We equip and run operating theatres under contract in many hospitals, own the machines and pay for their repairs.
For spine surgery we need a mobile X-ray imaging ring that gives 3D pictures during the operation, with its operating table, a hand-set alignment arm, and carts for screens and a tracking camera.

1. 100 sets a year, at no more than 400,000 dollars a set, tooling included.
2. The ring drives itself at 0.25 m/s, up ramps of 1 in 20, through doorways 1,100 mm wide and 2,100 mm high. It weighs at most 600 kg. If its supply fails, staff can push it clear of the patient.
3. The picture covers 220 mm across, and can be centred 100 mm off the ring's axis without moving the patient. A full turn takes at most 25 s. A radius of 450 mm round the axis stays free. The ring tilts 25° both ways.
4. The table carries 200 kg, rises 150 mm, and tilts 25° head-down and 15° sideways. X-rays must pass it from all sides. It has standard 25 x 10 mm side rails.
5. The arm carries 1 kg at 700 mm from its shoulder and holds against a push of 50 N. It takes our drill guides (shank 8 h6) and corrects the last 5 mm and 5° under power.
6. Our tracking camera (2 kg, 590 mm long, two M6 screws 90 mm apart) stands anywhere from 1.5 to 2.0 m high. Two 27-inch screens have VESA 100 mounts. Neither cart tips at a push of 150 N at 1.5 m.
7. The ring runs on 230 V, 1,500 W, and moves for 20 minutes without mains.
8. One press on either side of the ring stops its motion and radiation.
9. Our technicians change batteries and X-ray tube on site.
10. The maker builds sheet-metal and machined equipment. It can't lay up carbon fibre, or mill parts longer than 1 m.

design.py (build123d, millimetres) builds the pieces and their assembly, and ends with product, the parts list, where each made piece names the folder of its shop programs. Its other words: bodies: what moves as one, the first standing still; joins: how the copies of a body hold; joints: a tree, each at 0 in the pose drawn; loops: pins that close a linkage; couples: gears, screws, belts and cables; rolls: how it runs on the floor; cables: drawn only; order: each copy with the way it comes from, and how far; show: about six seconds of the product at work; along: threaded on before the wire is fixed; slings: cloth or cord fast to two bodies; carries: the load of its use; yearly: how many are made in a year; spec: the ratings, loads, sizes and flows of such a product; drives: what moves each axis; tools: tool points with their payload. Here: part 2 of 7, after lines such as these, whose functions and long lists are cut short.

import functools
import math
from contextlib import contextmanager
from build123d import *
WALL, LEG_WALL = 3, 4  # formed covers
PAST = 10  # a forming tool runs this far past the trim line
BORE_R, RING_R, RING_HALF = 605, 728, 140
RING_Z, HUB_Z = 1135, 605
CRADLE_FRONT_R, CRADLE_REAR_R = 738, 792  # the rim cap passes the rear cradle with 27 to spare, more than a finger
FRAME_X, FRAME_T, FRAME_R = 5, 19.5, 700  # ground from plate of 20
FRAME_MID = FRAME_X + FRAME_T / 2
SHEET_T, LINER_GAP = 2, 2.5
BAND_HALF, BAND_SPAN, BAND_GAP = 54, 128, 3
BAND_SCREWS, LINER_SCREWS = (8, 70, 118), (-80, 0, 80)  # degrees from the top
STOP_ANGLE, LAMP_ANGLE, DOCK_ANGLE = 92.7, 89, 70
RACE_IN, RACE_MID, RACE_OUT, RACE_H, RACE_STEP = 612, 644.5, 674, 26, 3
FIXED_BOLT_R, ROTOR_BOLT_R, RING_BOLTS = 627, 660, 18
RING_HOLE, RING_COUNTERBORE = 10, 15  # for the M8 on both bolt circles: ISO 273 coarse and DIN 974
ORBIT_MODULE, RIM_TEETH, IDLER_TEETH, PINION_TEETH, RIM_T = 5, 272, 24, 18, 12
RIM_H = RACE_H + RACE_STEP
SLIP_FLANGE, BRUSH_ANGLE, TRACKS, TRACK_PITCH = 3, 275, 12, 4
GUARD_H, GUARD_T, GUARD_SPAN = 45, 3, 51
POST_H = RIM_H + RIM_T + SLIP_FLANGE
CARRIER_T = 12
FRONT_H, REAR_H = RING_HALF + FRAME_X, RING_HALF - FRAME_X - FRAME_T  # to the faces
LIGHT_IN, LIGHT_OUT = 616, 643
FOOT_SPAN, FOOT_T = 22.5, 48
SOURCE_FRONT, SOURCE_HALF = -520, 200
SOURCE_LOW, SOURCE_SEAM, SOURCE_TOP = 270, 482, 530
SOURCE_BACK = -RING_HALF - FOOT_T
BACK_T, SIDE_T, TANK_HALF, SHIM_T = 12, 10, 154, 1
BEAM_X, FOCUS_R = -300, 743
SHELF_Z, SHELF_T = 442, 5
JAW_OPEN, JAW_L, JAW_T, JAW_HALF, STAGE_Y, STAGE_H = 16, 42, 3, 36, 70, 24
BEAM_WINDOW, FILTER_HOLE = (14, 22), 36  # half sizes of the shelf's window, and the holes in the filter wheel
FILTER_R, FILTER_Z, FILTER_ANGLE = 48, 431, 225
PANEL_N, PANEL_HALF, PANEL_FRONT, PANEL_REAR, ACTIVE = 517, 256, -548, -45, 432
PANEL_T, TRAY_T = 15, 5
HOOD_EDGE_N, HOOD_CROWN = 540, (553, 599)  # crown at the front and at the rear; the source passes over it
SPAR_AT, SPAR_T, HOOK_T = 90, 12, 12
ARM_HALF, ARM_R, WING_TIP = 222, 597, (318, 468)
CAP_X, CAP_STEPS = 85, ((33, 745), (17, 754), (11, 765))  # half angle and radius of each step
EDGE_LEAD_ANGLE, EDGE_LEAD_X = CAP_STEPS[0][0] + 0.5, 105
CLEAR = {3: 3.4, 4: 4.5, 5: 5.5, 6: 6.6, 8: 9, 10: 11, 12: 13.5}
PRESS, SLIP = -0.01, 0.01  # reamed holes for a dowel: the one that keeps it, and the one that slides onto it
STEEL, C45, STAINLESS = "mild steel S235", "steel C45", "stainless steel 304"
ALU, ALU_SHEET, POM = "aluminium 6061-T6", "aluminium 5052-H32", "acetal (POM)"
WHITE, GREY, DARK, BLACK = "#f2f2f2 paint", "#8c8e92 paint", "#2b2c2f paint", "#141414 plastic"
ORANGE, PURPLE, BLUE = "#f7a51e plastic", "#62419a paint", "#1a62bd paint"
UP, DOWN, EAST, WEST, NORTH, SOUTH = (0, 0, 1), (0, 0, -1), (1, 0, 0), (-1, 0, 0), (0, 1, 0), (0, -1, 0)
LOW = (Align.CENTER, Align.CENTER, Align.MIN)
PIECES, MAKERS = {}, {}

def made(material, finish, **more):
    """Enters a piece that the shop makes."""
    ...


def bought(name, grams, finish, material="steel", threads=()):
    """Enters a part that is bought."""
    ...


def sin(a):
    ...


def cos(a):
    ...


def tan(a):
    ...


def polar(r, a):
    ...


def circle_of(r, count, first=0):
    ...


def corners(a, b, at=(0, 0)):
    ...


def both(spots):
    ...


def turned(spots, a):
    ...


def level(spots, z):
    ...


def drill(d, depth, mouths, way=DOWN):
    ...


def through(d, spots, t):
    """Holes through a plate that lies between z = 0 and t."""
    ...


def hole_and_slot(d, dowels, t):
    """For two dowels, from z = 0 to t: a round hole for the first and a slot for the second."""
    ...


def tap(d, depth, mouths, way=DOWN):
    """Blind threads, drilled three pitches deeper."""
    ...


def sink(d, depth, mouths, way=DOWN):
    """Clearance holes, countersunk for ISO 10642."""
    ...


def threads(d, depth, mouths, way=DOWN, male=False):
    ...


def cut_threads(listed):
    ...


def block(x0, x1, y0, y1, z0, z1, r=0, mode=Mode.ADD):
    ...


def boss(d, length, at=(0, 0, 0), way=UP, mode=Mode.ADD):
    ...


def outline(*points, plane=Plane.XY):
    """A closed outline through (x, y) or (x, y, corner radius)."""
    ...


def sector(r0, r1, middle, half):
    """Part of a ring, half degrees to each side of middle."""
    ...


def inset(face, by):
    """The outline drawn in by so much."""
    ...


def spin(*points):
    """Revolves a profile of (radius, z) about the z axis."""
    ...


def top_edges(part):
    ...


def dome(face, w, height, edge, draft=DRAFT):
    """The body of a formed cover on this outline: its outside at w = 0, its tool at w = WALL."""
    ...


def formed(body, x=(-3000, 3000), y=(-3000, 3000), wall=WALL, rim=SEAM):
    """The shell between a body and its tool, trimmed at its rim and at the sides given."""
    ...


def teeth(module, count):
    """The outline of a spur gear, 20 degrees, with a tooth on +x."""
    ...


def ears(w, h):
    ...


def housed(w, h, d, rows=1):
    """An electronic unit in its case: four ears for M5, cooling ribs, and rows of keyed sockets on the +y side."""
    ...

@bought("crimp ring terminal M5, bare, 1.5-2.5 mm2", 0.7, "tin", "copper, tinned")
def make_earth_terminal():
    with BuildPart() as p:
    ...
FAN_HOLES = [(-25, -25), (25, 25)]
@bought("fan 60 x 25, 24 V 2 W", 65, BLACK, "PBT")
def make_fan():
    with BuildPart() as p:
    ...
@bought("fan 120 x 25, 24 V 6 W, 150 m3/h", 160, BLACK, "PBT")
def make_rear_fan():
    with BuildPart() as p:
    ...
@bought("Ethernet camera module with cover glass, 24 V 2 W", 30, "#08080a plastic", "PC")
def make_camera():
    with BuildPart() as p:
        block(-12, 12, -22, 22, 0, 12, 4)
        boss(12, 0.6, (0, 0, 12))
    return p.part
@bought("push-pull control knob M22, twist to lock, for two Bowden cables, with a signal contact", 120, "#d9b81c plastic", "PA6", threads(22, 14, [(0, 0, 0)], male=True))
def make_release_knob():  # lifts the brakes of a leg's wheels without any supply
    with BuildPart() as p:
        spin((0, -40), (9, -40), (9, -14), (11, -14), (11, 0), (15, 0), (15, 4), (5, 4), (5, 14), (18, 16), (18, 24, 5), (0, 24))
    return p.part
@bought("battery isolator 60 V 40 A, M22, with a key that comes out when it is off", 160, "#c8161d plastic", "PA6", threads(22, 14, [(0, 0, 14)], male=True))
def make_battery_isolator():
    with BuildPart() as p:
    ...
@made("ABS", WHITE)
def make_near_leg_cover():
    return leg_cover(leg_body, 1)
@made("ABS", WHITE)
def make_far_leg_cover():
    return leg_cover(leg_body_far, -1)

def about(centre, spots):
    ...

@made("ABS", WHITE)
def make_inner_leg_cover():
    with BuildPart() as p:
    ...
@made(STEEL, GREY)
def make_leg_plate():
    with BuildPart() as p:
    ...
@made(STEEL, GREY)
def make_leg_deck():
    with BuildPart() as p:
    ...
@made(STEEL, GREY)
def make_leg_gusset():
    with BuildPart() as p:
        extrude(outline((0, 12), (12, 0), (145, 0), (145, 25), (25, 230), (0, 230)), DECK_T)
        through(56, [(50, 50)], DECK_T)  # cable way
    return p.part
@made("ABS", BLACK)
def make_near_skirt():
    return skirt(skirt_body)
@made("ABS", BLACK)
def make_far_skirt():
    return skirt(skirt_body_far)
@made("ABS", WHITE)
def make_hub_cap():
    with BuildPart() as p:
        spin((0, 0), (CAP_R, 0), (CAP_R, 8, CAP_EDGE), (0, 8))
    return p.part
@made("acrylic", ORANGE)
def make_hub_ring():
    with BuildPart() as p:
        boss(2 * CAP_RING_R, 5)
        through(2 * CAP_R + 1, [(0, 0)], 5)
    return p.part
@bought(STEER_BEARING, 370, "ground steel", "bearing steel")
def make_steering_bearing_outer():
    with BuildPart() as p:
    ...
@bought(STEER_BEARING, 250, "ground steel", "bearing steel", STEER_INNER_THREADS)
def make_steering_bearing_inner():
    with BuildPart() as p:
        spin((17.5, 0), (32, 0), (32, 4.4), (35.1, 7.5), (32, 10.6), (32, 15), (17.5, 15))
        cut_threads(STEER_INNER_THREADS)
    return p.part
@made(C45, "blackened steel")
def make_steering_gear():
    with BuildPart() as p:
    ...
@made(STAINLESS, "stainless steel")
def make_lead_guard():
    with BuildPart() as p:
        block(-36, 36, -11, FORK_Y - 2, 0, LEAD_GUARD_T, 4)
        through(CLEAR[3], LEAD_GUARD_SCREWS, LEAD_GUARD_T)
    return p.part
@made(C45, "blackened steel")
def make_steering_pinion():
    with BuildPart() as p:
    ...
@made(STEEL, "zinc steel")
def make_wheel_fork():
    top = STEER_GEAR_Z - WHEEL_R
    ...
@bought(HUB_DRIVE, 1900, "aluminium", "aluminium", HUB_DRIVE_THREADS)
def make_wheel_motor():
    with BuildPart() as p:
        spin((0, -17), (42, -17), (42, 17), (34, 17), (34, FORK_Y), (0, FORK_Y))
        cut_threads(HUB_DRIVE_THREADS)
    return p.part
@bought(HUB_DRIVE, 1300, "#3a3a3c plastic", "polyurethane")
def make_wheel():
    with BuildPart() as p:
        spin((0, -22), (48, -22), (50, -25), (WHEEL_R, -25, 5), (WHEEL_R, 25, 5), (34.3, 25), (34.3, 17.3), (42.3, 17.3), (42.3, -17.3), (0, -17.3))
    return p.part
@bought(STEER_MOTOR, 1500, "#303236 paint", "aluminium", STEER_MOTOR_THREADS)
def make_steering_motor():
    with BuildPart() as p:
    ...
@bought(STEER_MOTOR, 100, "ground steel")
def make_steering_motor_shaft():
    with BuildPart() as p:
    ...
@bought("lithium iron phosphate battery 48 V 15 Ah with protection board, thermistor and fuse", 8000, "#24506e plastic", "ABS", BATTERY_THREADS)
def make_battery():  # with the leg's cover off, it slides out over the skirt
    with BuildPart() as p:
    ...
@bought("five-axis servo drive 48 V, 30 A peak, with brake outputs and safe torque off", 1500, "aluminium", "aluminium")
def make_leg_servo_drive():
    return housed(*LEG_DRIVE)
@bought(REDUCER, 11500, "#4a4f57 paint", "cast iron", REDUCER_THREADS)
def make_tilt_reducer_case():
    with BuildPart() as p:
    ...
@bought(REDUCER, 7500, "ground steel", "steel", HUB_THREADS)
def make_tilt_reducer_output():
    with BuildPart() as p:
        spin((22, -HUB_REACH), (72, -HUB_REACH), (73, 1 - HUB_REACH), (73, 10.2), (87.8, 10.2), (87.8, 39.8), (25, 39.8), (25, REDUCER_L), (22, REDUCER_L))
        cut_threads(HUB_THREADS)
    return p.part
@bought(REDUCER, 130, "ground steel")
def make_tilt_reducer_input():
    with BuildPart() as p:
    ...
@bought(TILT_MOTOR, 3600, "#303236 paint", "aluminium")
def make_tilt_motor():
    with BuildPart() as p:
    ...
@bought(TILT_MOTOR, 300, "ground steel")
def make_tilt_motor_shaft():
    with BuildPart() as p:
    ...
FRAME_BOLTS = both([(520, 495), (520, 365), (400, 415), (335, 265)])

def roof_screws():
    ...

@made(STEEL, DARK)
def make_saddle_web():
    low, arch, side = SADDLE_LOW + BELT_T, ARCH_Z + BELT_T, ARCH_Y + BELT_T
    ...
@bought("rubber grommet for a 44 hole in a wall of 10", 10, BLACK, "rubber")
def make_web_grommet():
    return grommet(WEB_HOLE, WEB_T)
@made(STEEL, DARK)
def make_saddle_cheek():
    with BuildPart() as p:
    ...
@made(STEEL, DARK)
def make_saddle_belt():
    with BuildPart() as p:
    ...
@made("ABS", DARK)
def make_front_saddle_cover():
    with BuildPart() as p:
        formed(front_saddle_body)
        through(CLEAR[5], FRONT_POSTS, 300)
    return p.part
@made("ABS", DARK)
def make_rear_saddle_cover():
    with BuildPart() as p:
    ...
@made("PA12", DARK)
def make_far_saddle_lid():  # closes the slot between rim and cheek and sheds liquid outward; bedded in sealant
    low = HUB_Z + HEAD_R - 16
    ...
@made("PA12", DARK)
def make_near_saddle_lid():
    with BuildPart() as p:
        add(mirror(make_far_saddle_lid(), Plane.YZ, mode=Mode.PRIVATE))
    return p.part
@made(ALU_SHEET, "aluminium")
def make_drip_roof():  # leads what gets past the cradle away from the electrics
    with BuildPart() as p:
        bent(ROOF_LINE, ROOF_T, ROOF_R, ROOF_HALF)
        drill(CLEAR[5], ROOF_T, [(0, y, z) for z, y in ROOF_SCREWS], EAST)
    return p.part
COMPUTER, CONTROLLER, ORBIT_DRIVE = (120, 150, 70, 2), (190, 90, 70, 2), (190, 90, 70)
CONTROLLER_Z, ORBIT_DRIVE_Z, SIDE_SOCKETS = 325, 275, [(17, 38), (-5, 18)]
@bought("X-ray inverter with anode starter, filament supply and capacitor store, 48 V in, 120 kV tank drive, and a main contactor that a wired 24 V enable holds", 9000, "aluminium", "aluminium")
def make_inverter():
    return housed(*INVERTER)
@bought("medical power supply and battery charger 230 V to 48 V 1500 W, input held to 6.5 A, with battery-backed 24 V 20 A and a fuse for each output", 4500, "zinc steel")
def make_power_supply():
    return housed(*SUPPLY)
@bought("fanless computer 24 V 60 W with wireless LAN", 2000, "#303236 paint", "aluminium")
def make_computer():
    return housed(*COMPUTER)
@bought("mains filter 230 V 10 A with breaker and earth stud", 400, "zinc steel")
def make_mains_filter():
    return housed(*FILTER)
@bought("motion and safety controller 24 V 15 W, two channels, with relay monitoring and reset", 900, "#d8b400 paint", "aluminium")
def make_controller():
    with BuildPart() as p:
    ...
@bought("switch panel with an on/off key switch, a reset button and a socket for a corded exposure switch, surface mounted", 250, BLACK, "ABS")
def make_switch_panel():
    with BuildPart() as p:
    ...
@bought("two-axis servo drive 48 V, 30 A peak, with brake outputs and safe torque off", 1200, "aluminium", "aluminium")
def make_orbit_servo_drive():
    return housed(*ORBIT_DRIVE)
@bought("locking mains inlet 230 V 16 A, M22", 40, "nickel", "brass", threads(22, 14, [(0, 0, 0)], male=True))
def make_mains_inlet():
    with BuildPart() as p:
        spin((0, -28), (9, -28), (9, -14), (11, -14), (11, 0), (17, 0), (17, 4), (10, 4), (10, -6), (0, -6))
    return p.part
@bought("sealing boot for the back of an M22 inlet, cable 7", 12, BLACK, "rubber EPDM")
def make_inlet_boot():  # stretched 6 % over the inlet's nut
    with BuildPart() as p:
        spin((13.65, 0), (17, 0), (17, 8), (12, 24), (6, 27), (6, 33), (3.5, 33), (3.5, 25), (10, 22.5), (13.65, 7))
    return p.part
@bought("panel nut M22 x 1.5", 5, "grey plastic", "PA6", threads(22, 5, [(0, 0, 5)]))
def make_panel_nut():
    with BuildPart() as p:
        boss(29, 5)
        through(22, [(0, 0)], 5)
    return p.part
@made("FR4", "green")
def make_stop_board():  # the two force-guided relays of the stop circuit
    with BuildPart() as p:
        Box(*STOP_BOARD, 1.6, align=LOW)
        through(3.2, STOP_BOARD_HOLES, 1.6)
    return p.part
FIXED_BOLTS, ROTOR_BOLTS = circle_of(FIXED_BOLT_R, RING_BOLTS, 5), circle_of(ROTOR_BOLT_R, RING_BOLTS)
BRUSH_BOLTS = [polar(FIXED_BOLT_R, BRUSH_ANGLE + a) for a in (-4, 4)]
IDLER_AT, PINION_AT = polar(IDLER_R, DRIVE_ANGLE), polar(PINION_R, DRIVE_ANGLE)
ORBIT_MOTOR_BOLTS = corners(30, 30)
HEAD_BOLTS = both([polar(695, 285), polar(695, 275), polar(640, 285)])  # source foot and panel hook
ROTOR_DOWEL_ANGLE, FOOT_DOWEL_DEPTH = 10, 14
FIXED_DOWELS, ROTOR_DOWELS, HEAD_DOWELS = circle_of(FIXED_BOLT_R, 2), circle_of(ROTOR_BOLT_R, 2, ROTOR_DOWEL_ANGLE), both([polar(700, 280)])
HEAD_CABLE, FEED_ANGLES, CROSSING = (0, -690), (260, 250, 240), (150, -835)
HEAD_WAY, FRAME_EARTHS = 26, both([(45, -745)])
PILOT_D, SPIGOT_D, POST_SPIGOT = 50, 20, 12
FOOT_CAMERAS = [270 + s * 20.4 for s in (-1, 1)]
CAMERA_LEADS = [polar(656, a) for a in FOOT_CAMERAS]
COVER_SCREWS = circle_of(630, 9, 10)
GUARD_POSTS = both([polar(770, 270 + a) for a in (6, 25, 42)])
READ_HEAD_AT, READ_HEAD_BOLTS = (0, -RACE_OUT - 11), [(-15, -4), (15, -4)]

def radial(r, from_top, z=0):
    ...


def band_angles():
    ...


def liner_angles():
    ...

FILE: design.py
@made(ALU, "aluminium")
def make_ring_frame():  # cut from plate and ground flat, since no mill here takes a casting of this size
    foot = [(480, -480), (560, -600, 30), (560, -805, 20), (420, -835, 20), (380, -915, 20)]
    with BuildPart() as p:
        with BuildSketch():
            Circle(FRAME_R)
            add(outline(*foot, *[(-q[0], *q[1:]) for q in foot[::-1]]))
            add([sector(FRAME_R - 10, RING_R - SHEET_T, 90 - a, 1.2) for a in band_angles()])
            add([sector(668, RING_R, 90 - s * 91, 6) for s in (-1, 1)], mode=Mode.SUBTRACT)  # room for the buttons
            Circle(BORE_R + SHEET_T + 3, mode=Mode.SUBTRACT)
            add([sector(BORE_R + SHEET_T, BORE_R + 10, 90 - a, 1.4) for a in liner_angles()])
            for a in (FEED_ANGLES[0], *(180 - a for a in FEED_ANGLES)):  # cable ways under the bearings
                with Locations(polar(684, a)):
                    SlotOverall(132, 26, rotation=a, mode=Mode.SUBTRACT)
        extrude(amount=FRAME_T)
        through(8, both(FIXED_BOLTS), FRAME_T)
        through(8 + PRESS, FIXED_DOWELS, FRAME_T)  # the same two dowels centre both bearings
        through(10, about((0, -RING_Z), FRAME_BOLTS), FRAME_T)
        through(SPIGOT_D + SLIP, both([IDLER_AT]), FRAME_T)
        through(PILOT_D + 0.02, both([PINION_AT]), FRAME_T)
        through(5, about((0, -RING_Z), roof_screws()) + FRAME_EARTHS, FRAME_T)
        through(CLEAR[6], both(about(PINION_AT, ORBIT_MOTOR_BOLTS)), FRAME_T)
        through(5, [q for z in (CONTROLLER_Z, ORBIT_DRIVE_Z) for q in about((0, z - RING_Z), ears(*CONTROLLER[:2]))], FRAME_T)
        through(4, about(READ_HEAD_AT, READ_HEAD_BOLTS), FRAME_T)
        through(30, both([CROSSING]), FRAME_T)
        through(5, GUARD_POSTS, FRAME_T)
        for a in band_angles():
            tap(4, 16, [radial(RING_R - 1, a, FRAME_T / 2)], radial(-1, a))
        for a in liner_angles():
            tap(4, 12, [radial(BORE_R + 1, a, FRAME_T / 2)], radial(1, a))
    return p.part


# Bearing and slip ring are drilled to order: round dowel holes within 0.1 of their place to the race, bolt holes within 0.2. The inner ring's M8 take 15 N m.
ORBIT_BEARING = "wire race crossed roller bearing 1224 x 1348 x 29, aluminium rings, preloaded, with magnetic scale"
RACE_INNER_THREADS = threads(5, 12, level(BRUSH_BOLTS, RACE_H))
RACE_OUTER_THREADS = threads(8, 22, level(ROTOR_BOLTS, RIM_H))


@bought(ORBIT_BEARING, 11000, "aluminium", "aluminium", RACE_INNER_THREADS)
def make_orbit_bearing_inner():
    r = RACE_MID - 1
    with BuildPart() as p:
        spin((RACE_IN, 0), (r, 0), (r, 11), (r + 7, 12), (r + 7, 17), (r, 18), (r, RACE_H), (RACE_IN, RACE_H))
        through(RING_HOLE, FIXED_BOLTS, RACE_H)
        drill(RING_COUNTERBORE, 9, level(FIXED_BOLTS, RACE_H))
        hole_and_slot(8 + SLIP, FIXED_DOWELS, RACE_H)
        through(18, [polar(FIXED_BOLT_R, a) for a in FEED_ANGLES], RACE_H)
        cut_threads(RACE_INNER_THREADS)
    return p.part


@bought(ORBIT_BEARING, 10000, "aluminium", "aluminium", RACE_OUTER_THREADS)
def make_orbit_bearing_outer():
    r = RACE_MID + 0.5
    with BuildPart() as p:
        spin((r, RACE_STEP), (RACE_OUT, RACE_STEP), (RACE_OUT, RIM_H), (r, RIM_H), (r, 18), (r + 7, 17.2), (r + 7, 11.8), (r, 11))
        cut_threads(RACE_OUTER_THREADS)
        drill(8 + PRESS, 16, level(ROTOR_DOWELS, RIM_H))
    return p.part


@bought("toothed rim module 5, 272 teeth, 12 thick, steel C45, hobbed and drilled to order", 12950, "steel", C45)
def make_gear_rim():
    with BuildPart() as p:
        extrude(teeth(ORBIT_MODULE, RIM_TEETH), RIM_T)
        through(2 * 646, [(0, 0)], RIM_T)
        through(RING_HOLE, ROTOR_BOLTS, RIM_T)
        hole_and_slot(8 + SLIP, ROTOR_DOWELS, RIM_T)
    return p.part


SLIP_RING = "through-bore slip ring 1290, twelve tracks (three 60 A, nine 10 A) and Ethernet with a switch on the rotor, with maintenance-free silver fibre brushes"
TRACK_LOW = 6


@bought(SLIP_RING, 4500, "brass", "brass")
def make_slip_ring():
    grooves = [q for z in range(TRACK_LOW + 3, TRACK_LOW + TRACK_PITCH * (TRACKS - 1), TRACK_PITCH) for q in ((645, z), (646, z), (646, z + 1), (645, z + 1))]
    with BuildPart() as p:
        spin((645, 0), *grooves, (645, 55), (649, 55), (649, SLIP_FLANGE), (672, SLIP_FLANGE), (672, 0))
        through(POST_SPIGOT + 0.1, ROTOR_BOLTS, SLIP_FLANGE)
        hole_and_slot(8.05, ROTOR_DOWELS, SLIP_FLANGE)
    return p.part


@bought(SLIP_RING, 350, BLACK, "PBT")
def make_brush_block():
    with BuildPart() as p:
        extrude(sector(619, 640, BRUSH_ANGLE, 5), 6, dir=UP)
        extrude(sector(621, 643.5, BRUSH_ANGLE, 2.5), 70, dir=UP)
        for track in range(TRACKS):  # brushes
            extrude(sector(643, 645, BRUSH_ANGLE, 0.4).moved(Pos(0, 0, RACE_STEP + RIM_T + TRACK_LOW + 0.5 + TRACK_PITCH * track)), 2, dir=UP)
        through(CLEAR[5], BRUSH_BOLTS, 6)
    return p.part


@bought("absolute magnetic read head 5 V, 1 mm gap", 40, "#24506e plastic", "PBT")
def make_read_head():
    with BuildPart() as p:
        block(-20, 20, -10, 10, 0, 18, 2)
        through(CLEAR[4], READ_HEAD_BOLTS, 18)
    return p.part


def rotor_post(face):
    with BuildPart() as p:
        length = face - WALL - CARRIER_T - POST_H
        bore, spigot = CLEAR[8] / 2, POST_SPIGOT / 2
        spin((bore, -2.5), (spigot - 0.5, -2.5), (spigot, -2), (spigot, 0), (10, 0), (10, length), (bore, length))
    return p.part


@made(ALU, "aluminium")
def make_front_post():
    return rotor_post(FRONT_H)


@made(ALU, "aluminium")
def make_rear_post():
    return rotor_post(REAR_H)


@made(ALU, "aluminium")
def make_carrier():
    with BuildPart() as p:
        with BuildSketch():
            Circle(714)
            Circle(621, mode=Mode.SUBTRACT)
            with PolarLocations(680, 15, 310, 300):
                SlotOverall(150, 32, rotation=90, mode=Mode.SUBTRACT)
        extrude(amount=CARRIER_T)
        through(RING_HOLE, ROTOR_BOLTS, CARRIER_T)
        sink(8, CARRIER_T, level(ROTOR_BOLTS, CARRIER_T))
        through(8, HEAD_BOLTS, CARRIER_T)
        through(3, COVER_SCREWS, CARRIER_T)
        through(8 + PRESS, HEAD_DOWELS, CARRIER_T)
        through(HEAD_WAY, [HEAD_CABLE], CARRIER_T)
        through(10, CAMERA_LEADS, CARRIER_T)
    return p.part


def ring_cover_body(w, depth):
    lean, inner = tan(1.2), BORE_R + SHEET_T + LINER_GAP
    with BuildPart(mode=Mode.PRIVATE) as p:
        spin((inner + w - PAST * lean, -PAST), (RING_R - w + PAST * lean, -PAST), (RING_R - w - (depth - w) * lean, depth - w, 10 - w), (inner + w + (depth - w) * lean, depth - w, 8 - w))
    return p.part


COVER_RIM_H = BAND_HALF + BAND_GAP - FRAME_T / 2


def front_cover_body(w):
    return ring_cover_body(w, FRONT_H - COVER_RIM_H)


def rear_cover_body(w):
    return ring_cover_body(w, REAR_H - COVER_RIM_H)


def ring_cover(body, depth):
    with BuildPart() as p:
        formed(body)
        sink(3, WALL, level(COVER_SCREWS, depth))
        through(20, HEAD_BOLTS, depth)
        through(10, HEAD_DOWELS, depth)
        through(25, [HEAD_CABLE], depth)
        through(8, CAMERA_LEADS, depth)
    return p.part


@made("ABS", WHITE)
def make_front_ring_cover():
    return ring_cover(front_cover_body, FRONT_H - COVER_RIM_H)


@made("ABS", WHITE)
def make_rear_ring_cover():
    with BuildPart() as p:
        add(ring_cover(rear_cover_body, REAR_H - COVER_RIM_H))
        for a in (180 - EDGE_LEAD_ANGLE, 180 + EDGE_LEAD_ANGLE):
            drill(4.5, 7, [radial(RING_R + 1, a, EDGE_LEAD_X - FRAME_MID - BAND_HALF - BAND_GAP)], radial(-1, a))
    return p.part


@made(ALU, "aluminium")
def make_head_spacer():  # carries the bolt's load past the cover
    with BuildPart() as p:
        boss(18, WALL)
        through(CLEAR[8], [(0, 0)], WALL)
    return p.part


LINER_HALF, LINER_SPAN, BAND_START = RING_HALF - 2, 89.95, 0.05
DOCK_PEGS = 27
PEG_ANGLES = [DOCK_ANGLE + s * math.degrees(DOCK_PEGS / RING_R) for s in (-1, 1)]


@made(ALU_SHEET, WHITE)
def make_bore_liner():
    with BuildPart() as p:
        extrude(sector(BORE_R, BORE_R + SHEET_T, 90, LINER_SPAN), LINER_HALF, both=True)
        for a in LINER_SCREWS:
            drill(CLEAR[4], 4, [radial(BORE_R - 1, a, FRAME_MID)], radial(1, a))
    return p.part


@made(ALU_SHEET, WHITE)
def make_rim_band():
    with BuildPart() as p:
        extrude(sector(RING_R - SHEET_T, RING_R, 90 - (BAND_SPAN + BAND_START) / 2, (BAND_SPAN - BAND_START) / 2), BAND_HALF, both=True)
        for a, d in [*((a, CLEAR[4]) for a in (*BAND_SCREWS, *PEG_ANGLES)), (STOP_ANGLE, 22.5), (LAMP_ANGLE, 22.5)]:
            drill(d, 4, [radial(RING_R + 1, a)], radial(-1, a))
    return p.part


@made("acrylic", ORANGE)
def make_light_ring():
    with BuildPart() as p:
        extrude(sector(LIGHT_IN, LIGHT_OUT, 90, 180 - FOOT_SPAN - 0.2), 2, dir=UP)
    return p.part


@bought("retro-reflective tracking marker disc 20, self-adhesive", 0.3, "#77797e plastic", "PET")
def make_marker_dot():
    with BuildPart() as p:
        boss(20, 1)
    return p.part


PLINTH_T, DOCK_T = 3, 14
BUTTON_ANGLE = (STOP_ANGLE + LAMP_ANGLE) / 2


def on_rim(length, width, height):
    """An oval pad whose back fits the rim: x along the rim, z outward."""
    with BuildSketch(Plane.XY.offset(-5), mode=Mode.PRIVATE) as s:
        SlotOverall(length, width)
    extrude(s.sketch, height + 5)
    boss(2 * RING_R + 0.1, 100, (0, -50, -RING_R), NORTH, Mode.SUBTRACT)


def button_seat(a):
    """Where a button stands on its plinth."""
    return Rot(0, a - BUTTON_ANGLE, 0) * Pos(0, 0, RING_R + PLINTH_T)


@made("PA12", WHITE)
def make_button_plinth():
    with BuildPart() as p:
        on_rim(124, 50, 10)
        boss(2 * (RING_R + PLINTH_T), 100, (0, -50, -RING_R), NORTH, Mode.INTERSECT)
        for a in (STOP_ANGLE, LAMP_ANGLE):
            seat = Plane(Pos(0, 0, -RING_R) * button_seat(a))
            drill(22.5, 6, [seat.origin + seat.z_dir], -seat.z_dir)
    return p.part


@made("PA12", WHITE)
def make_tablet_dock():
    with BuildPart() as p:
        on_rim(112, 52, DOCK_T)
        fillet(top_edges(p), 4)
        with BuildSketch(Plane.XY.offset(4)):
            SlotOverall(88, 30)
        extrude(amount=DOCK_T, mode=Mode.SUBTRACT)
        drill(CLEAR[4], 6, [(x, 0, 4) for x in (-DOCK_PEGS, 0, DOCK_PEGS)])
    return p.part


@bought("magnetic docking peg 14 x 7, 40 N, with a charging contact 24 V 2 A", 7, "nickel")
def make_dock_peg():  # a pair holds and charges the wireless tablet, which is carried about
    with BuildPart() as p:
        spin((0, 0), (7, 0), (7, 6), (6, 7), (0, 7))
    return p.part


BUTTON_THREAD = threads(22, 14, [(0, 0, 0)], male=True)


@bought("latching mushroom switch for the stop circuit, 22 mm, 32 mm head, twist release, 2 NC", 50, "#c8161d plastic", "PA6", BUTTON_THREAD)
def make_stop_button():
    with BuildPart() as p:
        spin((0, -45), (10, -45), (10, -14), (11, -14), (11, 0), (15, 0), (15, 6), (10, 6), (10, 11), (16, 11), (16, 24, 6), (0, 24))
    return p.part


@bought("signal lamp 22 mm, yellow LED 24 V", 20, "#d9b81c plastic", "PC", BUTTON_THREAD)
def make_radiation_lamp():
    with BuildPart() as p:
        spin((0, -35), (10, -35), (10, -14), (11, -14), (11, 0), (14, 0), (14, 4, 2), (0, 4))
    return p.part


# ---------------------------------------------------------------- orbit drives
GEAR_H, GEAR_T = RIM_H - 2, 15
KEYWAY = (6, 12.8)  # DIN 6885 for a shaft of 20: width, and depth from the axis
IDLER_BEARING = "ball bearing 6205-2RS 25 x 52 x 15"
IDLER_HUB, IDLER_HUB_D, IDLER_SPLIT, PINION_HUB = 3.1, 68, 7, 16
SCISSOR_T, TAKE_UP, KEEPER_T, KEEPER_SCREWS = 10, 0.5, 2, circle_of(30, 4, 45)
SCISSOR_SPRING_R, SCISSOR_SPRING, SPRING_POCKET = 43, (10, 25), (27, 14, 2.1, 5.1)  # fitted; length, width, corner, depth


def spring_pockets(shift, turn=0):
    """The middle of each pocket, and the way it lies."""
    return [(turned([(SCISSOR_SPRING_R, shift)], a + turn)[0], a + turn + 90) for a in range(0, 360, 90)]


def cut_spring_pockets(pockets, z, way):
    with BuildSketch(Plane.XY.offset(z), mode=Mode.PRIVATE) as s:
        for centre, a in pockets:
            with Locations(centre):
                RectangleRounded(*SPRING_POCKET[:3], rotation=a)
    extrude(s.sketch, SPRING_POCKET[3], dir=way, mode=Mode.SUBTRACT)


IDLER_POCKETS, SCISSOR_POCKETS = spring_pockets(1), spring_pockets(-1, -TAKE_UP)


@made(C45, "blackened steel")
def make_idler():
    with BuildPart() as p:
        extrude(teeth(ORBIT_MODULE, IDLER_TEETH).moved(Pos(0, 0, IDLER_SPLIT)), GEAR_T - IDLER_SPLIT)
        boss(IDLER_HUB_D - 0.06, IDLER_SPLIT + IDLER_HUB, (0, 0, -IDLER_HUB))
        revolve(outline((0, -IDLER_HUB), (23, -IDLER_HUB), (23, 0), (25.99, 0), (25.99, GEAR_T - 0.8), (26.8, GEAR_T), (0, GEAR_T), plane=Plane.XZ),
                Axis.Z, mode=Mode.SUBTRACT)  # N7 seat of the 6205, which is pressed in with retaining compound
        cut_spring_pockets(IDLER_POCKETS, IDLER_SPLIT, UP)
        tap(3, 8, level(KEEPER_SCREWS, -IDLER_HUB), UP)
    return p.part


@made(C45, "blackened steel")
def make_scissor_ring():
    with BuildPart() as p:
        extrude(teeth(ORBIT_MODULE, IDLER_TEETH), SCISSOR_T)
        through(IDLER_HUB_D, [(0, 0)], SCISSOR_T)
        cut_spring_pockets(SCISSOR_POCKETS, SCISSOR_T, DOWN)
    return p.part


@bought("die spring 10 x 32, extra heavy, 28 N/mm, to ISO 10243", 8, "#d9b81c paint")
def make_scissor_spring():
    d, length = SCISSOR_SPRING
    with BuildPart() as p:
        boss(d - 0.2, length)
        through(5.2, [(0, 0)], length)
    return p.part


@made(STAINLESS, "stainless steel")
def make_ring_keeper():
    with BuildPart() as p:
        boss(80, KEEPER_T)
        through(48, [(0, 0)], KEEPER_T)
        through(CLEAR[3], KEEPER_SCREWS, KEEPER_T)
    return p.part


@made(C45, "blackened steel")
def make_idler_stud():
    bore, spigot, top = CLEAR[12] / 2, SPIGOT_D / 2 - 0.01, GEAR_H + GEAR_T - 0.5
    with BuildPart() as p:
        spin((bore, -16), (spigot - 1, -16), (spigot, -15), (spigot, 0), (25, 0), (25, 18), (15.5, 22), (15.5, GEAR_H), (12.49, GEAR_H), (12.49, top - 0.8), (11.7, top), (bore, top))
    return p.part


@bought(IDLER_BEARING, 55, "ground steel", "bearing steel")
def make_idler_bearing_inner():
    with BuildPart() as p:
        spin((12.5, 0), (18, 0), (18, 4), (21.5, 7.5), (18, 11), (18, 15), (12.5, 15))
    return p.part


@bought(IDLER_BEARING, 75, "ground steel", "bearing steel")
def make_idler_bearing_outer():
    with BuildPart() as p:
        spin((18.2, 0), (26, 0), (26, 15), (18.2, 15), (18.2, 11), (21.7, 7.5), (18.2, 4))
    return p.part


@made(STEEL, "zinc steel")
def make_idler_washer():
    with BuildPart() as p:
        boss(34, 4)
        through(CLEAR[12], [(0, 0)], 4)
    return p.part


def make_nut(d=12, flats=18, height=10.8):
    with BuildPart() as p:
        with BuildSketch():
            RegularPolygon(flats / 2, 6, major_radius=False)
        extrude(amount=height)
        through(d, [(0, 0)], height)
    return p.part

PIECES["Nut"], MAKERS["Nut"] = {"bought": "ISO4032 M12"}, make_nut
PIECES["Nut M4"], MAKERS["Nut M4"] = {"bought": "ISO4032 M4"}, functools.partial(make_nut, 4, 7, 3.2)


@made(C45, "blackened steel")
def make_orbit_pinion():
    with BuildPart() as p:
        extrude(teeth(ORBIT_MODULE, PINION_TEETH), GEAR_T)
        boss(44, PINION_HUB, way=DOWN)
        revolve(outline((0, -PINION_HUB), (10.8, -PINION_HUB), (10, 0.8 - PINION_HUB), (10, GEAR_T), (0, GEAR_T), plane=Plane.XZ), Axis.Z, mode=Mode.SUBTRACT)
        block(0, KEYWAY[1], -KEYWAY[0] / 2, KEYWAY[0] / 2, -PINION_HUB, GEAR_T, mode=Mode.SUBTRACT)
        drill(6, 12, [(22, 0, -8)], WEST)
    return p.part


@made(ALU_SHEET, DARK)
def make_gear_guard():  # keeps fingers out of the gap through which the rim cap passes the saddle
    with BuildPart() as p:
        extrude(sector(RING_R + 4, CRADLE_REAR_R + 5, 270, GUARD_SPAN), GUARD_T, dir=UP)
        through(CLEAR[5], GUARD_POSTS, GUARD_T)
        through(38, [IDLER_AT], GUARD_T)
    return p.part


ORBIT_MOTOR = "servo motor 48 V 400 W with right-angle planetary gearbox 50:1, spring brake and encoder"
ORBIT_MOTOR_THREADS = threads(6, 12, level(ORBIT_MOTOR_BOLTS, 0))


@bought(ORBIT_MOTOR, 5600, "#303236 paint", "aluminium", ORBIT_MOTOR_THREADS)
def make_orbit_motor():
    with BuildPart() as p:
        block(-40, 40, -40, 40, -16, 0, 6)
        spin((0, 0), (PILOT_D / 2 - 0.01, 0), (PILOT_D / 2 - 0.01, 15), (PILOT_D / 2 - 1, 16), (0, 16))  # pilot with the output bearing
        boss(78, 32, (0, 0, -48))
        block(-36, 45, -36, 36, -112, -48, 6)
        block(45, 150, -30, 30, -110, -50)
        boss(56, 45, (150, 0, -80), EAST)  # brake and encoder
        block(195, 203, -10, 10, -90, -70)  # socket
        drill(25.2, 50, [(0, 0, 16)])
        drill(56, 20, [(0, 0, -20)])
        cut_threads(ORBIT_MOTOR_THREADS)
    return p.part


@bought(ORBIT_MOTOR, 600, "ground steel")
def make_orbit_motor_shaft():
    end = FRAME_T + GEAR_H + GEAR_T
    with BuildPart() as p:
        boss(19.97, end + 25, (0, 0, -25))
        chamfer(top_edges(p), 1)
        boss(24.8, end - GEAR_T - PINION_HUB + 25, (0, 0, -25))  # the pinion's shoulder
        boss(55.6, 19.6, (0, 0, -39.8))
        block(8, 12.5, -2.99, 2.99, end - 30, end - 2)  # key
    return p.part


# ---------------------------------------------------------------- source
CAMERA_R, CAMERA_POCKET = 640, (44.4, 24.4, 4, 12)  # length, width, corner, depth
FOOT_POCKET = ((0, -645), (280, 52), 14, 40)  # for lightness
SIDE_Y = TANK_HALF + SHIM_T + SIDE_T / 2
SIDE_FRONT, SIDE_REAR, SIDE_LOW = SOURCE_FRONT + 40, SOURCE_BACK - BACK_T, SOURCE_LOW + WALL
SIDE_BOLTS_Z, SIDE_EDGE_X = (300, 355, 410), (SIDE_FRONT + 35, SIDE_REAR - 30)
TANK_BOLTS = corners(70, 40, (BEAM_X - 20, 352))
SOURCE_FAN_AT, DRIVER_AT, DRIVER = (-455, 0), (-312, 141), (120, 44, 56, 2)
SOURCE_EARTH_AT, TANK_TERMINALS_Z, TANK_SOCKET_L = (70, 395), 368, 6
TANK_SOCKETS = [((-213, 0), 7), ((-221, 16), 6), ((-221, -16), 6), ((-209, 32), 4)]  # place and lead: primary, anode, filament, earth
STAGE_BOLTS = [(-35, STAGE_Y), (79, STAGE_Y)]
JAW_BOLTS = [(30, STAGE_Y), (44, STAGE_Y)]
FILTER_MOTOR_BOLTS = [(-13, -13), (13, 13)]


@made(ALU, WHITE)
def make_source_foot():
    with BuildPart() as p:
        with BuildSketch() as s:
            add(sector(BORE_R + 2, RING_R + 2, 270, FOOT_SPAN))
            fillet(s.vertices(), 8)
        extrude(amount=FOOT_T)
        through(CLEAR[8], HEAD_BOLTS, FOOT_T)
        hole_and_slot(8 + SLIP, HEAD_DOWELS, FOOT_DOWEL_DEPTH)
        through(25, [HEAD_CABLE], FOOT_T)
        through(8, CAMERA_LEADS, FOOT_T)
        with BuildSketch(Plane.XY.offset(FOOT_T)):
            for a in FOOT_CAMERAS:
                with Locations(polar(CAMERA_R, a)):
                    RectangleRounded(*CAMERA_POCKET[:3], rotation=a)
        extrude(amount=-CAMERA_POCKET[3], mode=Mode.SUBTRACT)
        (x, y), (length, width), r, depth = FOOT_POCKET
        block(x - length / 2, x + length / 2, y - width / 2, y + width / 2, FOOT_T - depth, FOOT_T, r, Mode.SUBTRACT)
    return p.part


@made(ALU, WHITE)
def make_source_back():
    """x across, y as the room's z; z = 0 is the face toward the ring."""
    half = [(SOURCE_HALF - 12, SOURCE_LOW + 4, 14), (SOURCE_HALF - 4, SOURCE_SEAM), (SOURCE_HALF - 11, SOURCE_TOP - 4, 10)]
    with BuildPart() as p:
        extrude(outline(*half, *[(-q[0], *q[1:]) for q in half[::-1]]), BACK_T)
        through(CLEAR[8], about((0, RING_Z), HEAD_BOLTS), BACK_T)
        through(40, about((0, RING_Z), [HEAD_CABLE]), BACK_T)
        through(5, [SOURCE_EARTH_AT], BACK_T)
        sink(6, BACK_T, level(both([(SIDE_Y, z) for z in SIDE_BOLTS_Z]), 0), UP)
    return p.part


@made(ALU, "aluminium")
def make_source_side():
    with BuildPart() as p:
        block(SIDE_FRONT, SIDE_REAR, SIDE_LOW, SHELF_Z, 0, SIDE_T, 2)
        block(BEAM_X - 65, BEAM_X + 25, 315, 390, 0, SIDE_T, 15, Mode.SUBTRACT)
        through(CLEAR[8], TANK_BOLTS, SIDE_T)
        tap(6, 16, [(SIDE_REAR, z, SIDE_T / 2) for z in SIDE_BOLTS_Z], WEST)
        tap(5, 12, [(x, SIDE_LOW, SIDE_T / 2) for x in SIDE_EDGE_X], NORTH)
        tap(4, 10, [(x, SHELF_Z, SIDE_T / 2) for x in SIDE_EDGE_X], SOUTH)
    return p.part


@made(STAINLESS, "stainless steel")
def make_tank_shim():  # fills the gap once the tank is in; picked from sheets of 0.5 to 1.5 to suit it
    (x0, z0), _, _, (x1, z1) = TANK_BOLTS
    with BuildPart() as p:
        block(x0 - 14, x1 + 14, z0 - 14, z1 + 14, 0, SHIM_T, 6)
        block(x0 + 14, x1 - 14, z0 + 8, z1 - 8, 0, SHIM_T, 10, Mode.SUBTRACT)
        through(CLEAR[8], TANK_BOLTS, SHIM_T)
    return p.part


PORT_Z, PORT_SEAT_D, STOP_T, STOP_WINDOW = RING_Z - FOCUS_R + 35, 60, 2, (7, 13.4)  # the window's half sizes


@bought("tungsten beam aperture 60 x 2 for the tank's port, window 14 x 26.8", 95, "ground steel", "tungsten")
def make_beam_stop():  # at the upper jaws the beam reaches 35 to a side, and their heels never come in past 38
    with BuildPart() as p:
        boss(PORT_SEAT_D - 0.1, STOP_T)
        block(-STOP_WINDOW[0], STOP_WINDOW[0], -STOP_WINDOW[1], STOP_WINDOW[1], 0, STOP_T, mode=Mode.SUBTRACT)
    return p.part


TANK_THREADS = [t for s in (-1, 1) for t in threads(8, 14, [(x, s * TANK_HALF, z) for x, z in TANK_BOLTS], (0, -s, 0))]


@bought("X-ray tank unit 120 kV, rotating anode, focus 0.6, oil-filled, lead-lined, with primary aperture, high-voltage transformer, thermal and pressure switch", 24000, "#cfc9b0 paint", "aluminium", TANK_THREADS)
def make_xray_tank():
    x0, x1, lid = BEAM_X - 115, BEAM_X + 75, RING_Z - FOCUS_R + 16
    with BuildPart() as p:
        block(x0 + 6, x1 - 6, -TANK_HALF, TANK_HALF, SIDE_LOW + 12, lid, 10)
        block(x0, x1, 2 - TANK_HALF, TANK_HALF - 2, lid, lid + 8, 8)
        with Locations((BEAM_X - 20, 0, lid + 8)), GridLocations(176, 36, 2, 9):  # lid bolts
            Cylinder(4, 4, align=LOW)
        with Locations((BEAM_X - 20, 105, lid + 8), (BEAM_X - 20, -105, lid + 8)), GridLocations(24, 1, 6, 1):  # ribs
            Box(4, 70, 5, align=LOW)
        boss(76, 11, (BEAM_X, 0, PORT_Z), DOWN)  # beam port
        drill(36, 10, [(BEAM_X, 0, PORT_Z)])
        drill(PORT_SEAT_D, STOP_T, [(BEAM_X, 0, PORT_Z)])
        block(x1 - 6, x1 + 20, -40, 40, TANK_TERMINALS_Z - 30, TANK_TERMINALS_Z)
        for spot, d in TANK_SOCKETS:
            drill(d + 0.5, TANK_SOCKET_L, level([spot], TANK_TERMINALS_Z))
        cut_threads(TANK_THREADS)
    return p.part


SHELF_POSTS = [(x, s * SIDE_Y) for x in SIDE_EDGE_X for s in (-1, 1)]
FILTER_AXIS = about((BEAM_X, 0), [polar(FILTER_R, FILTER_ANGLE)])[0]
# lead closes the way of the beam from the tank's lid to the jaws' exit; sizes from the beam's axis
LEAD_T, SHIELD_HALF, SHIELD_H, SHIELD_WALL, SHIELD_EARS, SHIELD_EXIT = 2, 90, 45, 2, corners(55, 96), (22, 41)
SHIELD_NOTCHES = [(0, -25), (0, 78), (90, -13), (90, -46), (180, -13)]  # wall, and place along it, for the motors' leads
FILTER_SHIELD, FILTER_SHIELD_H, SKIRT_FLANGE = (-110, 45), 20.5, 8


@made(ALU, "aluminium")
def make_collimator_shelf():
    with BuildPart() as p:
        block(SIDE_FRONT - 15, SIDE_REAR - 10, -SIDE_Y - 14, SIDE_Y + 14, 0, SHELF_T, 10)
        block(BEAM_X - BEAM_WINDOW[0], BEAM_X + BEAM_WINDOW[0], -BEAM_WINDOW[1], BEAM_WINDOW[1], 0, SHELF_T, 2, Mode.SUBTRACT)
        block(SIDE_REAR - 30, SIDE_REAR, -25, 25, 0, SHELF_T, 5, Mode.SUBTRACT)  # cable way
        through(CLEAR[4], SHELF_POSTS, SHELF_T)
        through(3, about((BEAM_X, 0), [q for a in (0, 90, 180, 270) for q in turned(STAGE_BOLTS, a)]), SHELF_T)
        through(22.2, [FILTER_AXIS], SHELF_T)  # NEMA 14 pilot
        through(CLEAR[3], about(FILTER_AXIS, FILTER_MOTOR_BOLTS), SHELF_T)
        through(54, [SOURCE_FAN_AT], SHELF_T)
        through(4, about(SOURCE_FAN_AT, FAN_HOLES), SHELF_T)
        through(5, about(DRIVER_AT, ears(*DRIVER[:2])), SHELF_T)
        through(4, about((BEAM_X, 0), SHIELD_EARS), SHELF_T)
    return p.part


def shield_box(half, height, wall):
    with BuildPart() as p:
        block(-half, half, -half, half, 0, height, half - SHIELD_HALF + 6)
        block(wall - half, half - wall, wall - half, half - wall, 0, height - wall, half - SHIELD_HALF + 6 - wall, Mode.SUBTRACT)
        block(-SHIELD_EXIT[0], SHIELD_EXIT[0], -SHIELD_EXIT[1], SHIELD_EXIT[1], 0, height, 2, Mode.SUBTRACT)
        for a, along in SHIELD_NOTCHES:
            add(Rot(0, 0, a) * Solid.make_box(5, 10, 16, Plane((along - 2.5, SHIELD_HALF - 7, 0))), mode=Mode.SUBTRACT)
        block(SHIELD_HALF - 7, SHIELD_HALF, -20, 20, 0, 5, mode=Mode.SUBTRACT)  # over the tank's leads
    return p.part


@made("PA12", "#e4e4e0 plastic")
def make_collimator_hood():
    with BuildPart() as p:
        for x, y in SHIELD_EARS:
            block(x - 7, x + 7, y - 7.5, y + 7.5, 0, 3, 1)
        add(shield_box(SHIELD_HALF, SHIELD_H, SHIELD_WALL))
        through(CLEAR[4], SHIELD_EARS, 3)
    return p.part


LEAD_SHEET = "lead sheet 2 mm for X-ray shielding, self-adhesive, cut and folded by hand, {}"


@bought(LEAD_SHEET.format("260 x 260"), 1250, "#6d7178 paint", "lead")
def make_hood_lining():
    return shield_box(SHIELD_HALF - SHIELD_WALL - 0.05, SHIELD_H - SHIELD_WALL, LEAD_T)


@bought(LEAD_SHEET.format("630 x 27"), 380, "#6d7178 paint", "lead")
def make_filter_skirt():  # hangs from the shelf, round the filter wheel and the port
    low, high = FILTER_SHIELD
    with BuildPart() as p:
        block(low, high, low, high, -FILTER_SHIELD_H, 0, 4)
        block(low - SKIRT_FLANGE, high + SKIRT_FLANGE, low - SKIRT_FLANGE, high + SKIRT_FLANGE, -LEAD_T, 0, 4 + SKIRT_FLANGE)
        block(low + LEAD_T, high - LEAD_T, low + LEAD_T, high - LEAD_T, -FILTER_SHIELD_H, 0, 2, Mode.SUBTRACT)
    return p.part


@bought(LEAD_SHEET.format("151 x 151"), 450, "#6d7178 paint", "lead")
def make_filter_shield():  # lines the shelf over the filter wheel
    low, high = FILTER_SHIELD[0] + LEAD_T + 0.1, FILTER_SHIELD[1] - LEAD_T - 0.1
    with BuildPart() as p:
        block(low, high, low, high, -LEAD_T, 0, 2)
        block(-BEAM_WINDOW[0], BEAM_WINDOW[0], -BEAM_WINDOW[1], BEAM_WINDOW[1], -LEAD_T, 0, 2, Mode.SUBTRACT)
        drill(46, LEAD_T, [(*polar(FILTER_R, FILTER_ANGLE), 0)])
    return p.part


STAGE = "miniature linear actuator: stepper 24 V, lead screw 1 mm, profile rail, encoder and home switch, 30 N"
STAGE_THREADS = threads(3, 7, level(JAW_BOLTS, STAGE_H))


@bought(STAGE, 130, "#303236 paint", "aluminium")
def make_jaw_stage():
    with BuildPart() as p:
        block(-40, 84, STAGE_Y - 11, STAGE_Y + 11, 0, 3)
        block(2, 70, STAGE_Y - 3.5, STAGE_Y + 3.5, 3, 8)  # rail
        block(69, 73, STAGE_Y - 8, STAGE_Y + 8, 3, 18)
        block(-29, 3, STAGE_Y - 10, STAGE_Y + 10, 3, 22)  # motor
        boss(4, 68, (2, STAGE_Y, 13), EAST)  # lead screw
        through(CLEAR[3], STAGE_BOLTS, 3)
    return p.part


@bought(STAGE, 25, "ground steel", "steel", STAGE_THREADS)
def make_jaw_carriage():
    with BuildPart() as p:
        block(25, 49, STAGE_Y - 9, STAGE_Y + 9, 4, STAGE_H)
        block(25, 49, STAGE_Y - 3.6, STAGE_Y + 3.6, 4, 8.1, mode=Mode.SUBTRACT)
        drill(4.2, 24, [(25, STAGE_Y, 13)], EAST)
        cut_threads(STAGE_THREADS)
    return p.part


@made(STAINLESS, "stainless steel")
def make_jaw():
    with BuildPart() as p:
        heel = JAW_OPEN + JAW_L
        extrude(outline((JAW_OPEN, -JAW_HALF, 2), (heel, -JAW_HALF, 2), (heel, JAW_HALF, 3), (51, 50, 3), (51, STAGE_Y + 8, 2), (23, STAGE_Y + 8, 2), (23, 50, 3), (JAW_OPEN, JAW_HALF, 2)), JAW_T)
        through(CLEAR[3], JAW_BOLTS, JAW_T)
    return p.part


@bought("tungsten heavy alloy plate 42 x 72 x 2, ground", 106, "ground steel", "tungsten")
def make_jaw_blade():  # stops the beam
    with BuildPart() as p:
        block(JAW_OPEN, JAW_OPEN + JAW_L, -JAW_HALF, JAW_HALF, 0, 2)
    return p.part


@made(ALU, "aluminium")
def make_jaw_shim():  # lifts one pair of jaws over the other
    with BuildPart() as p:
        block(23, 51, STAGE_Y - 8, STAGE_Y + 8, 0, 8, 2)
        through(CLEAR[3], JAW_BOLTS, 8)
    return p.part


FILTER_MOTOR = "stepper motor NEMA 14 x 20, 24 V, with encoder"
FILTER_MOTOR_THREADS = threads(3, 5, level(FILTER_MOTOR_BOLTS, 0), UP)


@bought(FILTER_MOTOR, 90, "#303236 paint", "steel", FILTER_MOTOR_THREADS)
def make_filter_motor():
    with BuildPart() as p:
        block(-17.5, 17.5, -17.5, 17.5, 0, 20, 4)
        boss(22, 2, way=DOWN)
        drill(5.2, 8, [(0, 0, -2)], UP)
        drill(18, 10, [(0, 0, 6)], UP)
        cut_threads(FILTER_MOTOR_THREADS)
    return p.part


@bought(FILTER_MOTOR, 20, "ground steel")
def make_filter_motor_shaft():
    with BuildPart() as p:
        boss(4.98, 23, (0, 0, -16))
        boss(17.6, 9.6, (0, 0, 6.2))
        block(2, 3, -3, 3, -16, -3, mode=Mode.SUBTRACT)
    return p.part


FILTER_PLACES = circle_of(FILTER_R, 6)


@made(ALU, "aluminium")
def make_filter_wheel():
    with BuildPart() as p:
        boss(2 * FILTER_R + FILTER_HOLE + 10, 3)
        boss(16, 10)
        through(5, [(0, 0)], 10)
        through(FILTER_HOLE, FILTER_PLACES, 3)
        drill(3, 8, [(8, 0, 6.5)], WEST)
    return p.part


def filter_disc(t):
    with BuildPart() as p:
        boss(FILTER_HOLE + 6, t)
    return p.part


@made(ALU_SHEET, "aluminium")
def make_aluminium_filter():
    return filter_disc(1.5)


@made("copper", "copper")
def make_thin_copper_filter():
    return filter_disc(0.3)


@made("copper", "copper")
def make_medium_copper_filter():
    return filter_disc(0.5)


@made("copper", "copper")
def make_thick_copper_filter():
    return filter_disc(1.5)


BOW_TIE_T, BOW_TIE_WAIST, BOW_TIE_R = 2, 0.3, 100


@made("copper", "copper")
def make_bow_tie_filter():  # thin in the middle of the fan and thicker toward both its edges
    with BuildPart() as p:
        boss(FILTER_HOLE + 6, BOW_TIE_T)
        boss(2 * BOW_TIE_R, 60, (-30, 0, BOW_TIE_WAIST + BOW_TIE_R), EAST, Mode.SUBTRACT)
    return p.part


@bought("five-axis stepper driver 24 V 2 A", 200, "aluminium", "aluminium")
def make_collimator_driver():
    return housed(*DRIVER)


def source_outline():
    return outline((SOURCE_FRONT, -SOURCE_HALF, 32), (SOURCE_BACK + 60, -SOURCE_HALF, 32), (SOURCE_BACK + 60, SOURCE_HALF, 32), (SOURCE_FRONT, SOURCE_HALF, 32))


def source_tub_body(w):
    return dome(source_outline(), w, SOURCE_SEAM - SOURCE_LOW, 14, 2)


def source_lid_body(w):
    return dome(source_outline(), w, SOURCE_TOP - SOURCE_SEAM - 1, 10, 6)


SOURCE_VENTS = [(SOURCE_FRONT + 28, y) for y in range(-90, 91, 15)]


@made("ABS", WHITE)
def make_source_tub():
    with BuildPart() as p:
        formed(source_tub_body, x=(-3000, SOURCE_BACK - 0.5))
        through(CLEAR[5], SHELF_POSTS, 300)
        through(9, SOURCE_VENTS, 300)  # air outlet
    return p.part


LID_SLOTS_Y, LID_SLOT, LID_SLOT_Z = (-62, 0, 62), (52, 7), 23


@made("ABS", WHITE)
def make_source_lid():
    with BuildPart() as p:
        formed(source_lid_body, x=(-3000, SOURCE_BACK - 0.5))
        sink(4, WALL, level(SHELF_POSTS, SOURCE_TOP - SOURCE_SEAM - 1))
        with BuildSketch(Plane.YZ.offset(SOURCE_FRONT)):
            with Locations(*[(y, LID_SLOT_Z) for y in LID_SLOTS_Y]):
                SlotOverall(*LID_SLOT)
        extrude(amount=10, mode=Mode.SUBTRACT)
    return p.part


@made("acrylic", "#7d8083 plastic")
def make_source_window():  # lies between the lid's screws
    with BuildPart() as p:
        block(SOURCE_FRONT + 22, SOURCE_BACK - 8, 10 - SIDE_Y, SIDE_Y - 10, 0, 1.5, 16)
    return p.part


# ---------------------------------------------------------------- panel
HOOK_BOLTS, HOOK_DOWELS = [(x, -y) for x, y in HEAD_BOLTS], [(x, -y) for x, y in HEAD_DOWELS]
SPAR_BOLTS = both([(SPAR_AT, n) for n in (533, 553, 573)])
POD_BOLTS = [(244, 528), (298, 496)]
CAP_BOLTS, HOOK_POSTS = both([(85, 745)]), both([(110, 620)])
TRAY_N = PANEL_N + PANEL_T + TRAY_T
TRAY_SCREWS_X, FLOOR_SCREWS_X = (-440, -290, -110), (-15, 110)
PANEL_BOLTS = corners(170, 170, (0, BEAM_X))
HOOD_SCREWS_X = (-440, -160)


def cap_outline(r0, steps):
    with BuildSketch(mode=Mode.PRIVATE) as s:
        add([sector(r0, r, 90, half) for half, r in steps])
    return s.sketch

@made(ALU, WHITE)
def make_panel_hook():
    tip, shoulder = polar(ARM_R, 56), radial(CAP_STEPS[1][1] - 12, CAP_STEPS[1][0])
    half = [(ARM_HALF, PANEL_N), WING_TIP, tip, (shoulder.X + 25, 600), (shoulder.X, shoulder.Y)]
    with BuildPart() as p:
        with BuildSketch():
            add(outline(*half, *[(-x, y) for x, y in half[::-1]]))
            add(cap_outline(700, CAP_STEPS[1:]))
        extrude(amount=HOOK_T)
        through(CLEAR[8], HOOK_BOLTS, HOOK_T)
        hole_and_slot(8 + SLIP, HOOK_DOWELS, HOOK_T)
        sink(6, HOOK_T, level(SPAR_BOLTS, HOOK_T))
        sink(5, HOOK_T, level(both(POD_BOLTS) + CAP_BOLTS, HOOK_T))
        through(5, HOOK_POSTS, HOOK_T)
        through(24, [(0, -HEAD_CABLE[1]), (0, 555)], HOOK_T)
    return p.part


@made(ALU, "aluminium")
def make_panel_spar():  # x along the bore, y = n
    floor = PANEL_N + WALL
    with BuildPart() as p:
        extrude(outline((RING_HALF, floor), (RING_HALF, 584), (PANEL_REAR, 584), (-470, 551), (-470, TRAY_N), (PANEL_REAR + 3, TRAY_N), (PANEL_REAR + 3, floor)), SPAR_T)
        through(30, [(50, 552)], SPAR_T)
        tap(6, 16, [(RING_HALF, n, SPAR_T / 2) for _, n in SPAR_BOLTS[::2]], WEST)
        tap(5, 9, [(x, TRAY_N, SPAR_T / 2) for x in TRAY_SCREWS_X], NORTH)
        tap(4, 9, [(x, floor, SPAR_T / 2) for x in FLOOR_SCREWS_X], NORTH)
    return p.part


# the next pieces lie with x across, y against the bore's x, and z outward
def flat(spots):
    return [(t, -x) for t, x in spots]


TRAY_SCREWS = flat(both([(SPAR_AT, x) for x in TRAY_SCREWS_X]))
FLOOR_SCREWS = flat(both([(SPAR_AT, x) for x in FLOOR_SCREWS_X]))


@made(ALU, "aluminium")
def make_panel_tray():
    with BuildPart() as p:
        block(-190, 190, 90, 490, 0, TRAY_T, 15)
        block(-60, 60, 130, 450, 0, TRAY_T, 20, Mode.SUBTRACT)
        sink(5, TRAY_T, level(TRAY_SCREWS, 0), UP)
        sink(4, TRAY_T, level(flat(PANEL_BOLTS), TRAY_T))
    return p.part


HOOD_SCREW_H, PANEL_SIDE = 7, PANEL_HALF - WALL - 0.5
PANEL_THREADS = threads(4, 8, level(flat(PANEL_BOLTS), PANEL_T)) + [t for s in (-1, 1) for t in threads(3, 8, [(s * PANEL_SIDE, -x, HOOD_SCREW_H) for x in HOOD_SCREWS_X], (-s, 0, 0))]


@bought("flat panel detector 432 x 432, caesium iodide on amorphous silicon, carbon face, 24 V", 8500, "#6f7174 plastic", "aluminium", PANEL_THREADS)
def make_flat_panel():
    with BuildPart() as p:
        block(-PANEL_SIDE, PANEL_SIDE, -PANEL_REAR, -PANEL_FRONT - 4, 0, PANEL_T, 16)
        block(-ACTIVE / 2, ACTIVE / 2, -BEAM_X - ACTIVE / 2, -BEAM_X + ACTIVE / 2, 0, 0.6, 4, Mode.SUBTRACT)
        block(-30, 30, 55, 80, PANEL_T, PANEL_T + 16)  # sockets
        cut_threads(PANEL_THREADS)
    return p.part


@functools.cache
def hood_body(w):
    edge = HOOD_EDGE_N - PANEL_N
    with BuildPart(mode=Mode.PRIVATE) as p:
        rear = -PANEL_REAR - 50
        extrude(inset(outline((-PANEL_HALF, rear), (PANEL_HALF, rear), (PANEL_HALF, -PANEL_FRONT, 18), (-PANEL_HALF, -PANEL_FRONT, 18)), w - PAST * tan(1.2)).moved(Pos(0, 0, -PAST)), 130, taper=1.2)
        arches = []
        for y in (rear - 5, 5 - PANEL_FRONT):
            rise = HOOD_CROWN[0] + (HOOD_CROWN[1] - HOOD_CROWN[0]) * (y + PANEL_FRONT) / (PANEL_FRONT - PANEL_REAR) - HOOD_EDGE_N
            r = (PANEL_HALF ** 2 + rise ** 2) / (2 * rise)
            side = edge + rise - r + math.sqrt((r - w) ** 2 - (PANEL_HALF + 6) ** 2)
            a, b = Vector(-PANEL_HALF - 6, y, side), Vector(PANEL_HALF + 6, y, side)
            low = [a, Vector(a.X, y, -30), Vector(b.X, y, -30), b]
            arches.append(Wire([Edge.make_three_point_arc(b, (0, y, edge + rise - w), a), *(Edge.make_line(u, v) for u, v in zip(low, low[1:]))]))
        add(Solid.make_loft(arches, ruled=True), mode=Mode.INTERSECT)
        fillet([e for e in p.faces().sort_by(Axis.Z)[-1].edges() if e.center().Y > rear + 20], 7 - w)
    return p.part


@made("ABS", WHITE)
def make_panel_hood():
    with BuildPart() as p:
        formed(hood_body, y=(-PANEL_REAR, 3000))
        for s in (-1, 1):
            drill(CLEAR[3], 6, [(s * (PANEL_HALF + 1), -x, HOOD_SCREW_H) for x in HOOD_SCREWS_X], (-s, 0, 0))
    return p.part


@made(ALU_SHEET, WHITE)
def make_arm_floor():
    with BuildPart() as p:
        block(0.5 - ARM_HALF, ARM_HALF - 0.5, 0.5 - RING_HALF, -PANEL_REAR - 0.5, 0, WALL, 2)
        sink(4, WALL, level(FLOOR_SCREWS, 0), UP)
    return p.part


POD_FRONT, POD_WALL = PANEL_REAR + 1, 2
WING_ANGLE = math.degrees(math.atan2(PANEL_N - WING_TIP[1], WING_TIP[0] - ARM_HALF))


def pod_window(hand=1):
    """The plane of the camera window on a wing's slope; its y runs along the bore."""
    middle = ((ARM_HALF + WING_TIP[0]) / 2, (PANEL_N + WING_TIP[1]) / 2)
    return Plane((hand * middle[0], middle[1], 30), x_dir=(cos(WING_ANGLE), -hand * sin(WING_ANGLE), 0), z_dir=(-hand * sin(WING_ANGLE), -cos(WING_ANGLE), 0))


def pod_section():
    with BuildSketch(mode=Mode.PRIVATE) as s:
        add(outline((ARM_HALF, PANEL_N), WING_TIP, polar(ARM_R + 20, 56), (ARM_HALF, 620)))
        Circle(ARM_R, mode=Mode.INTERSECT)
    return s.sketch.face()
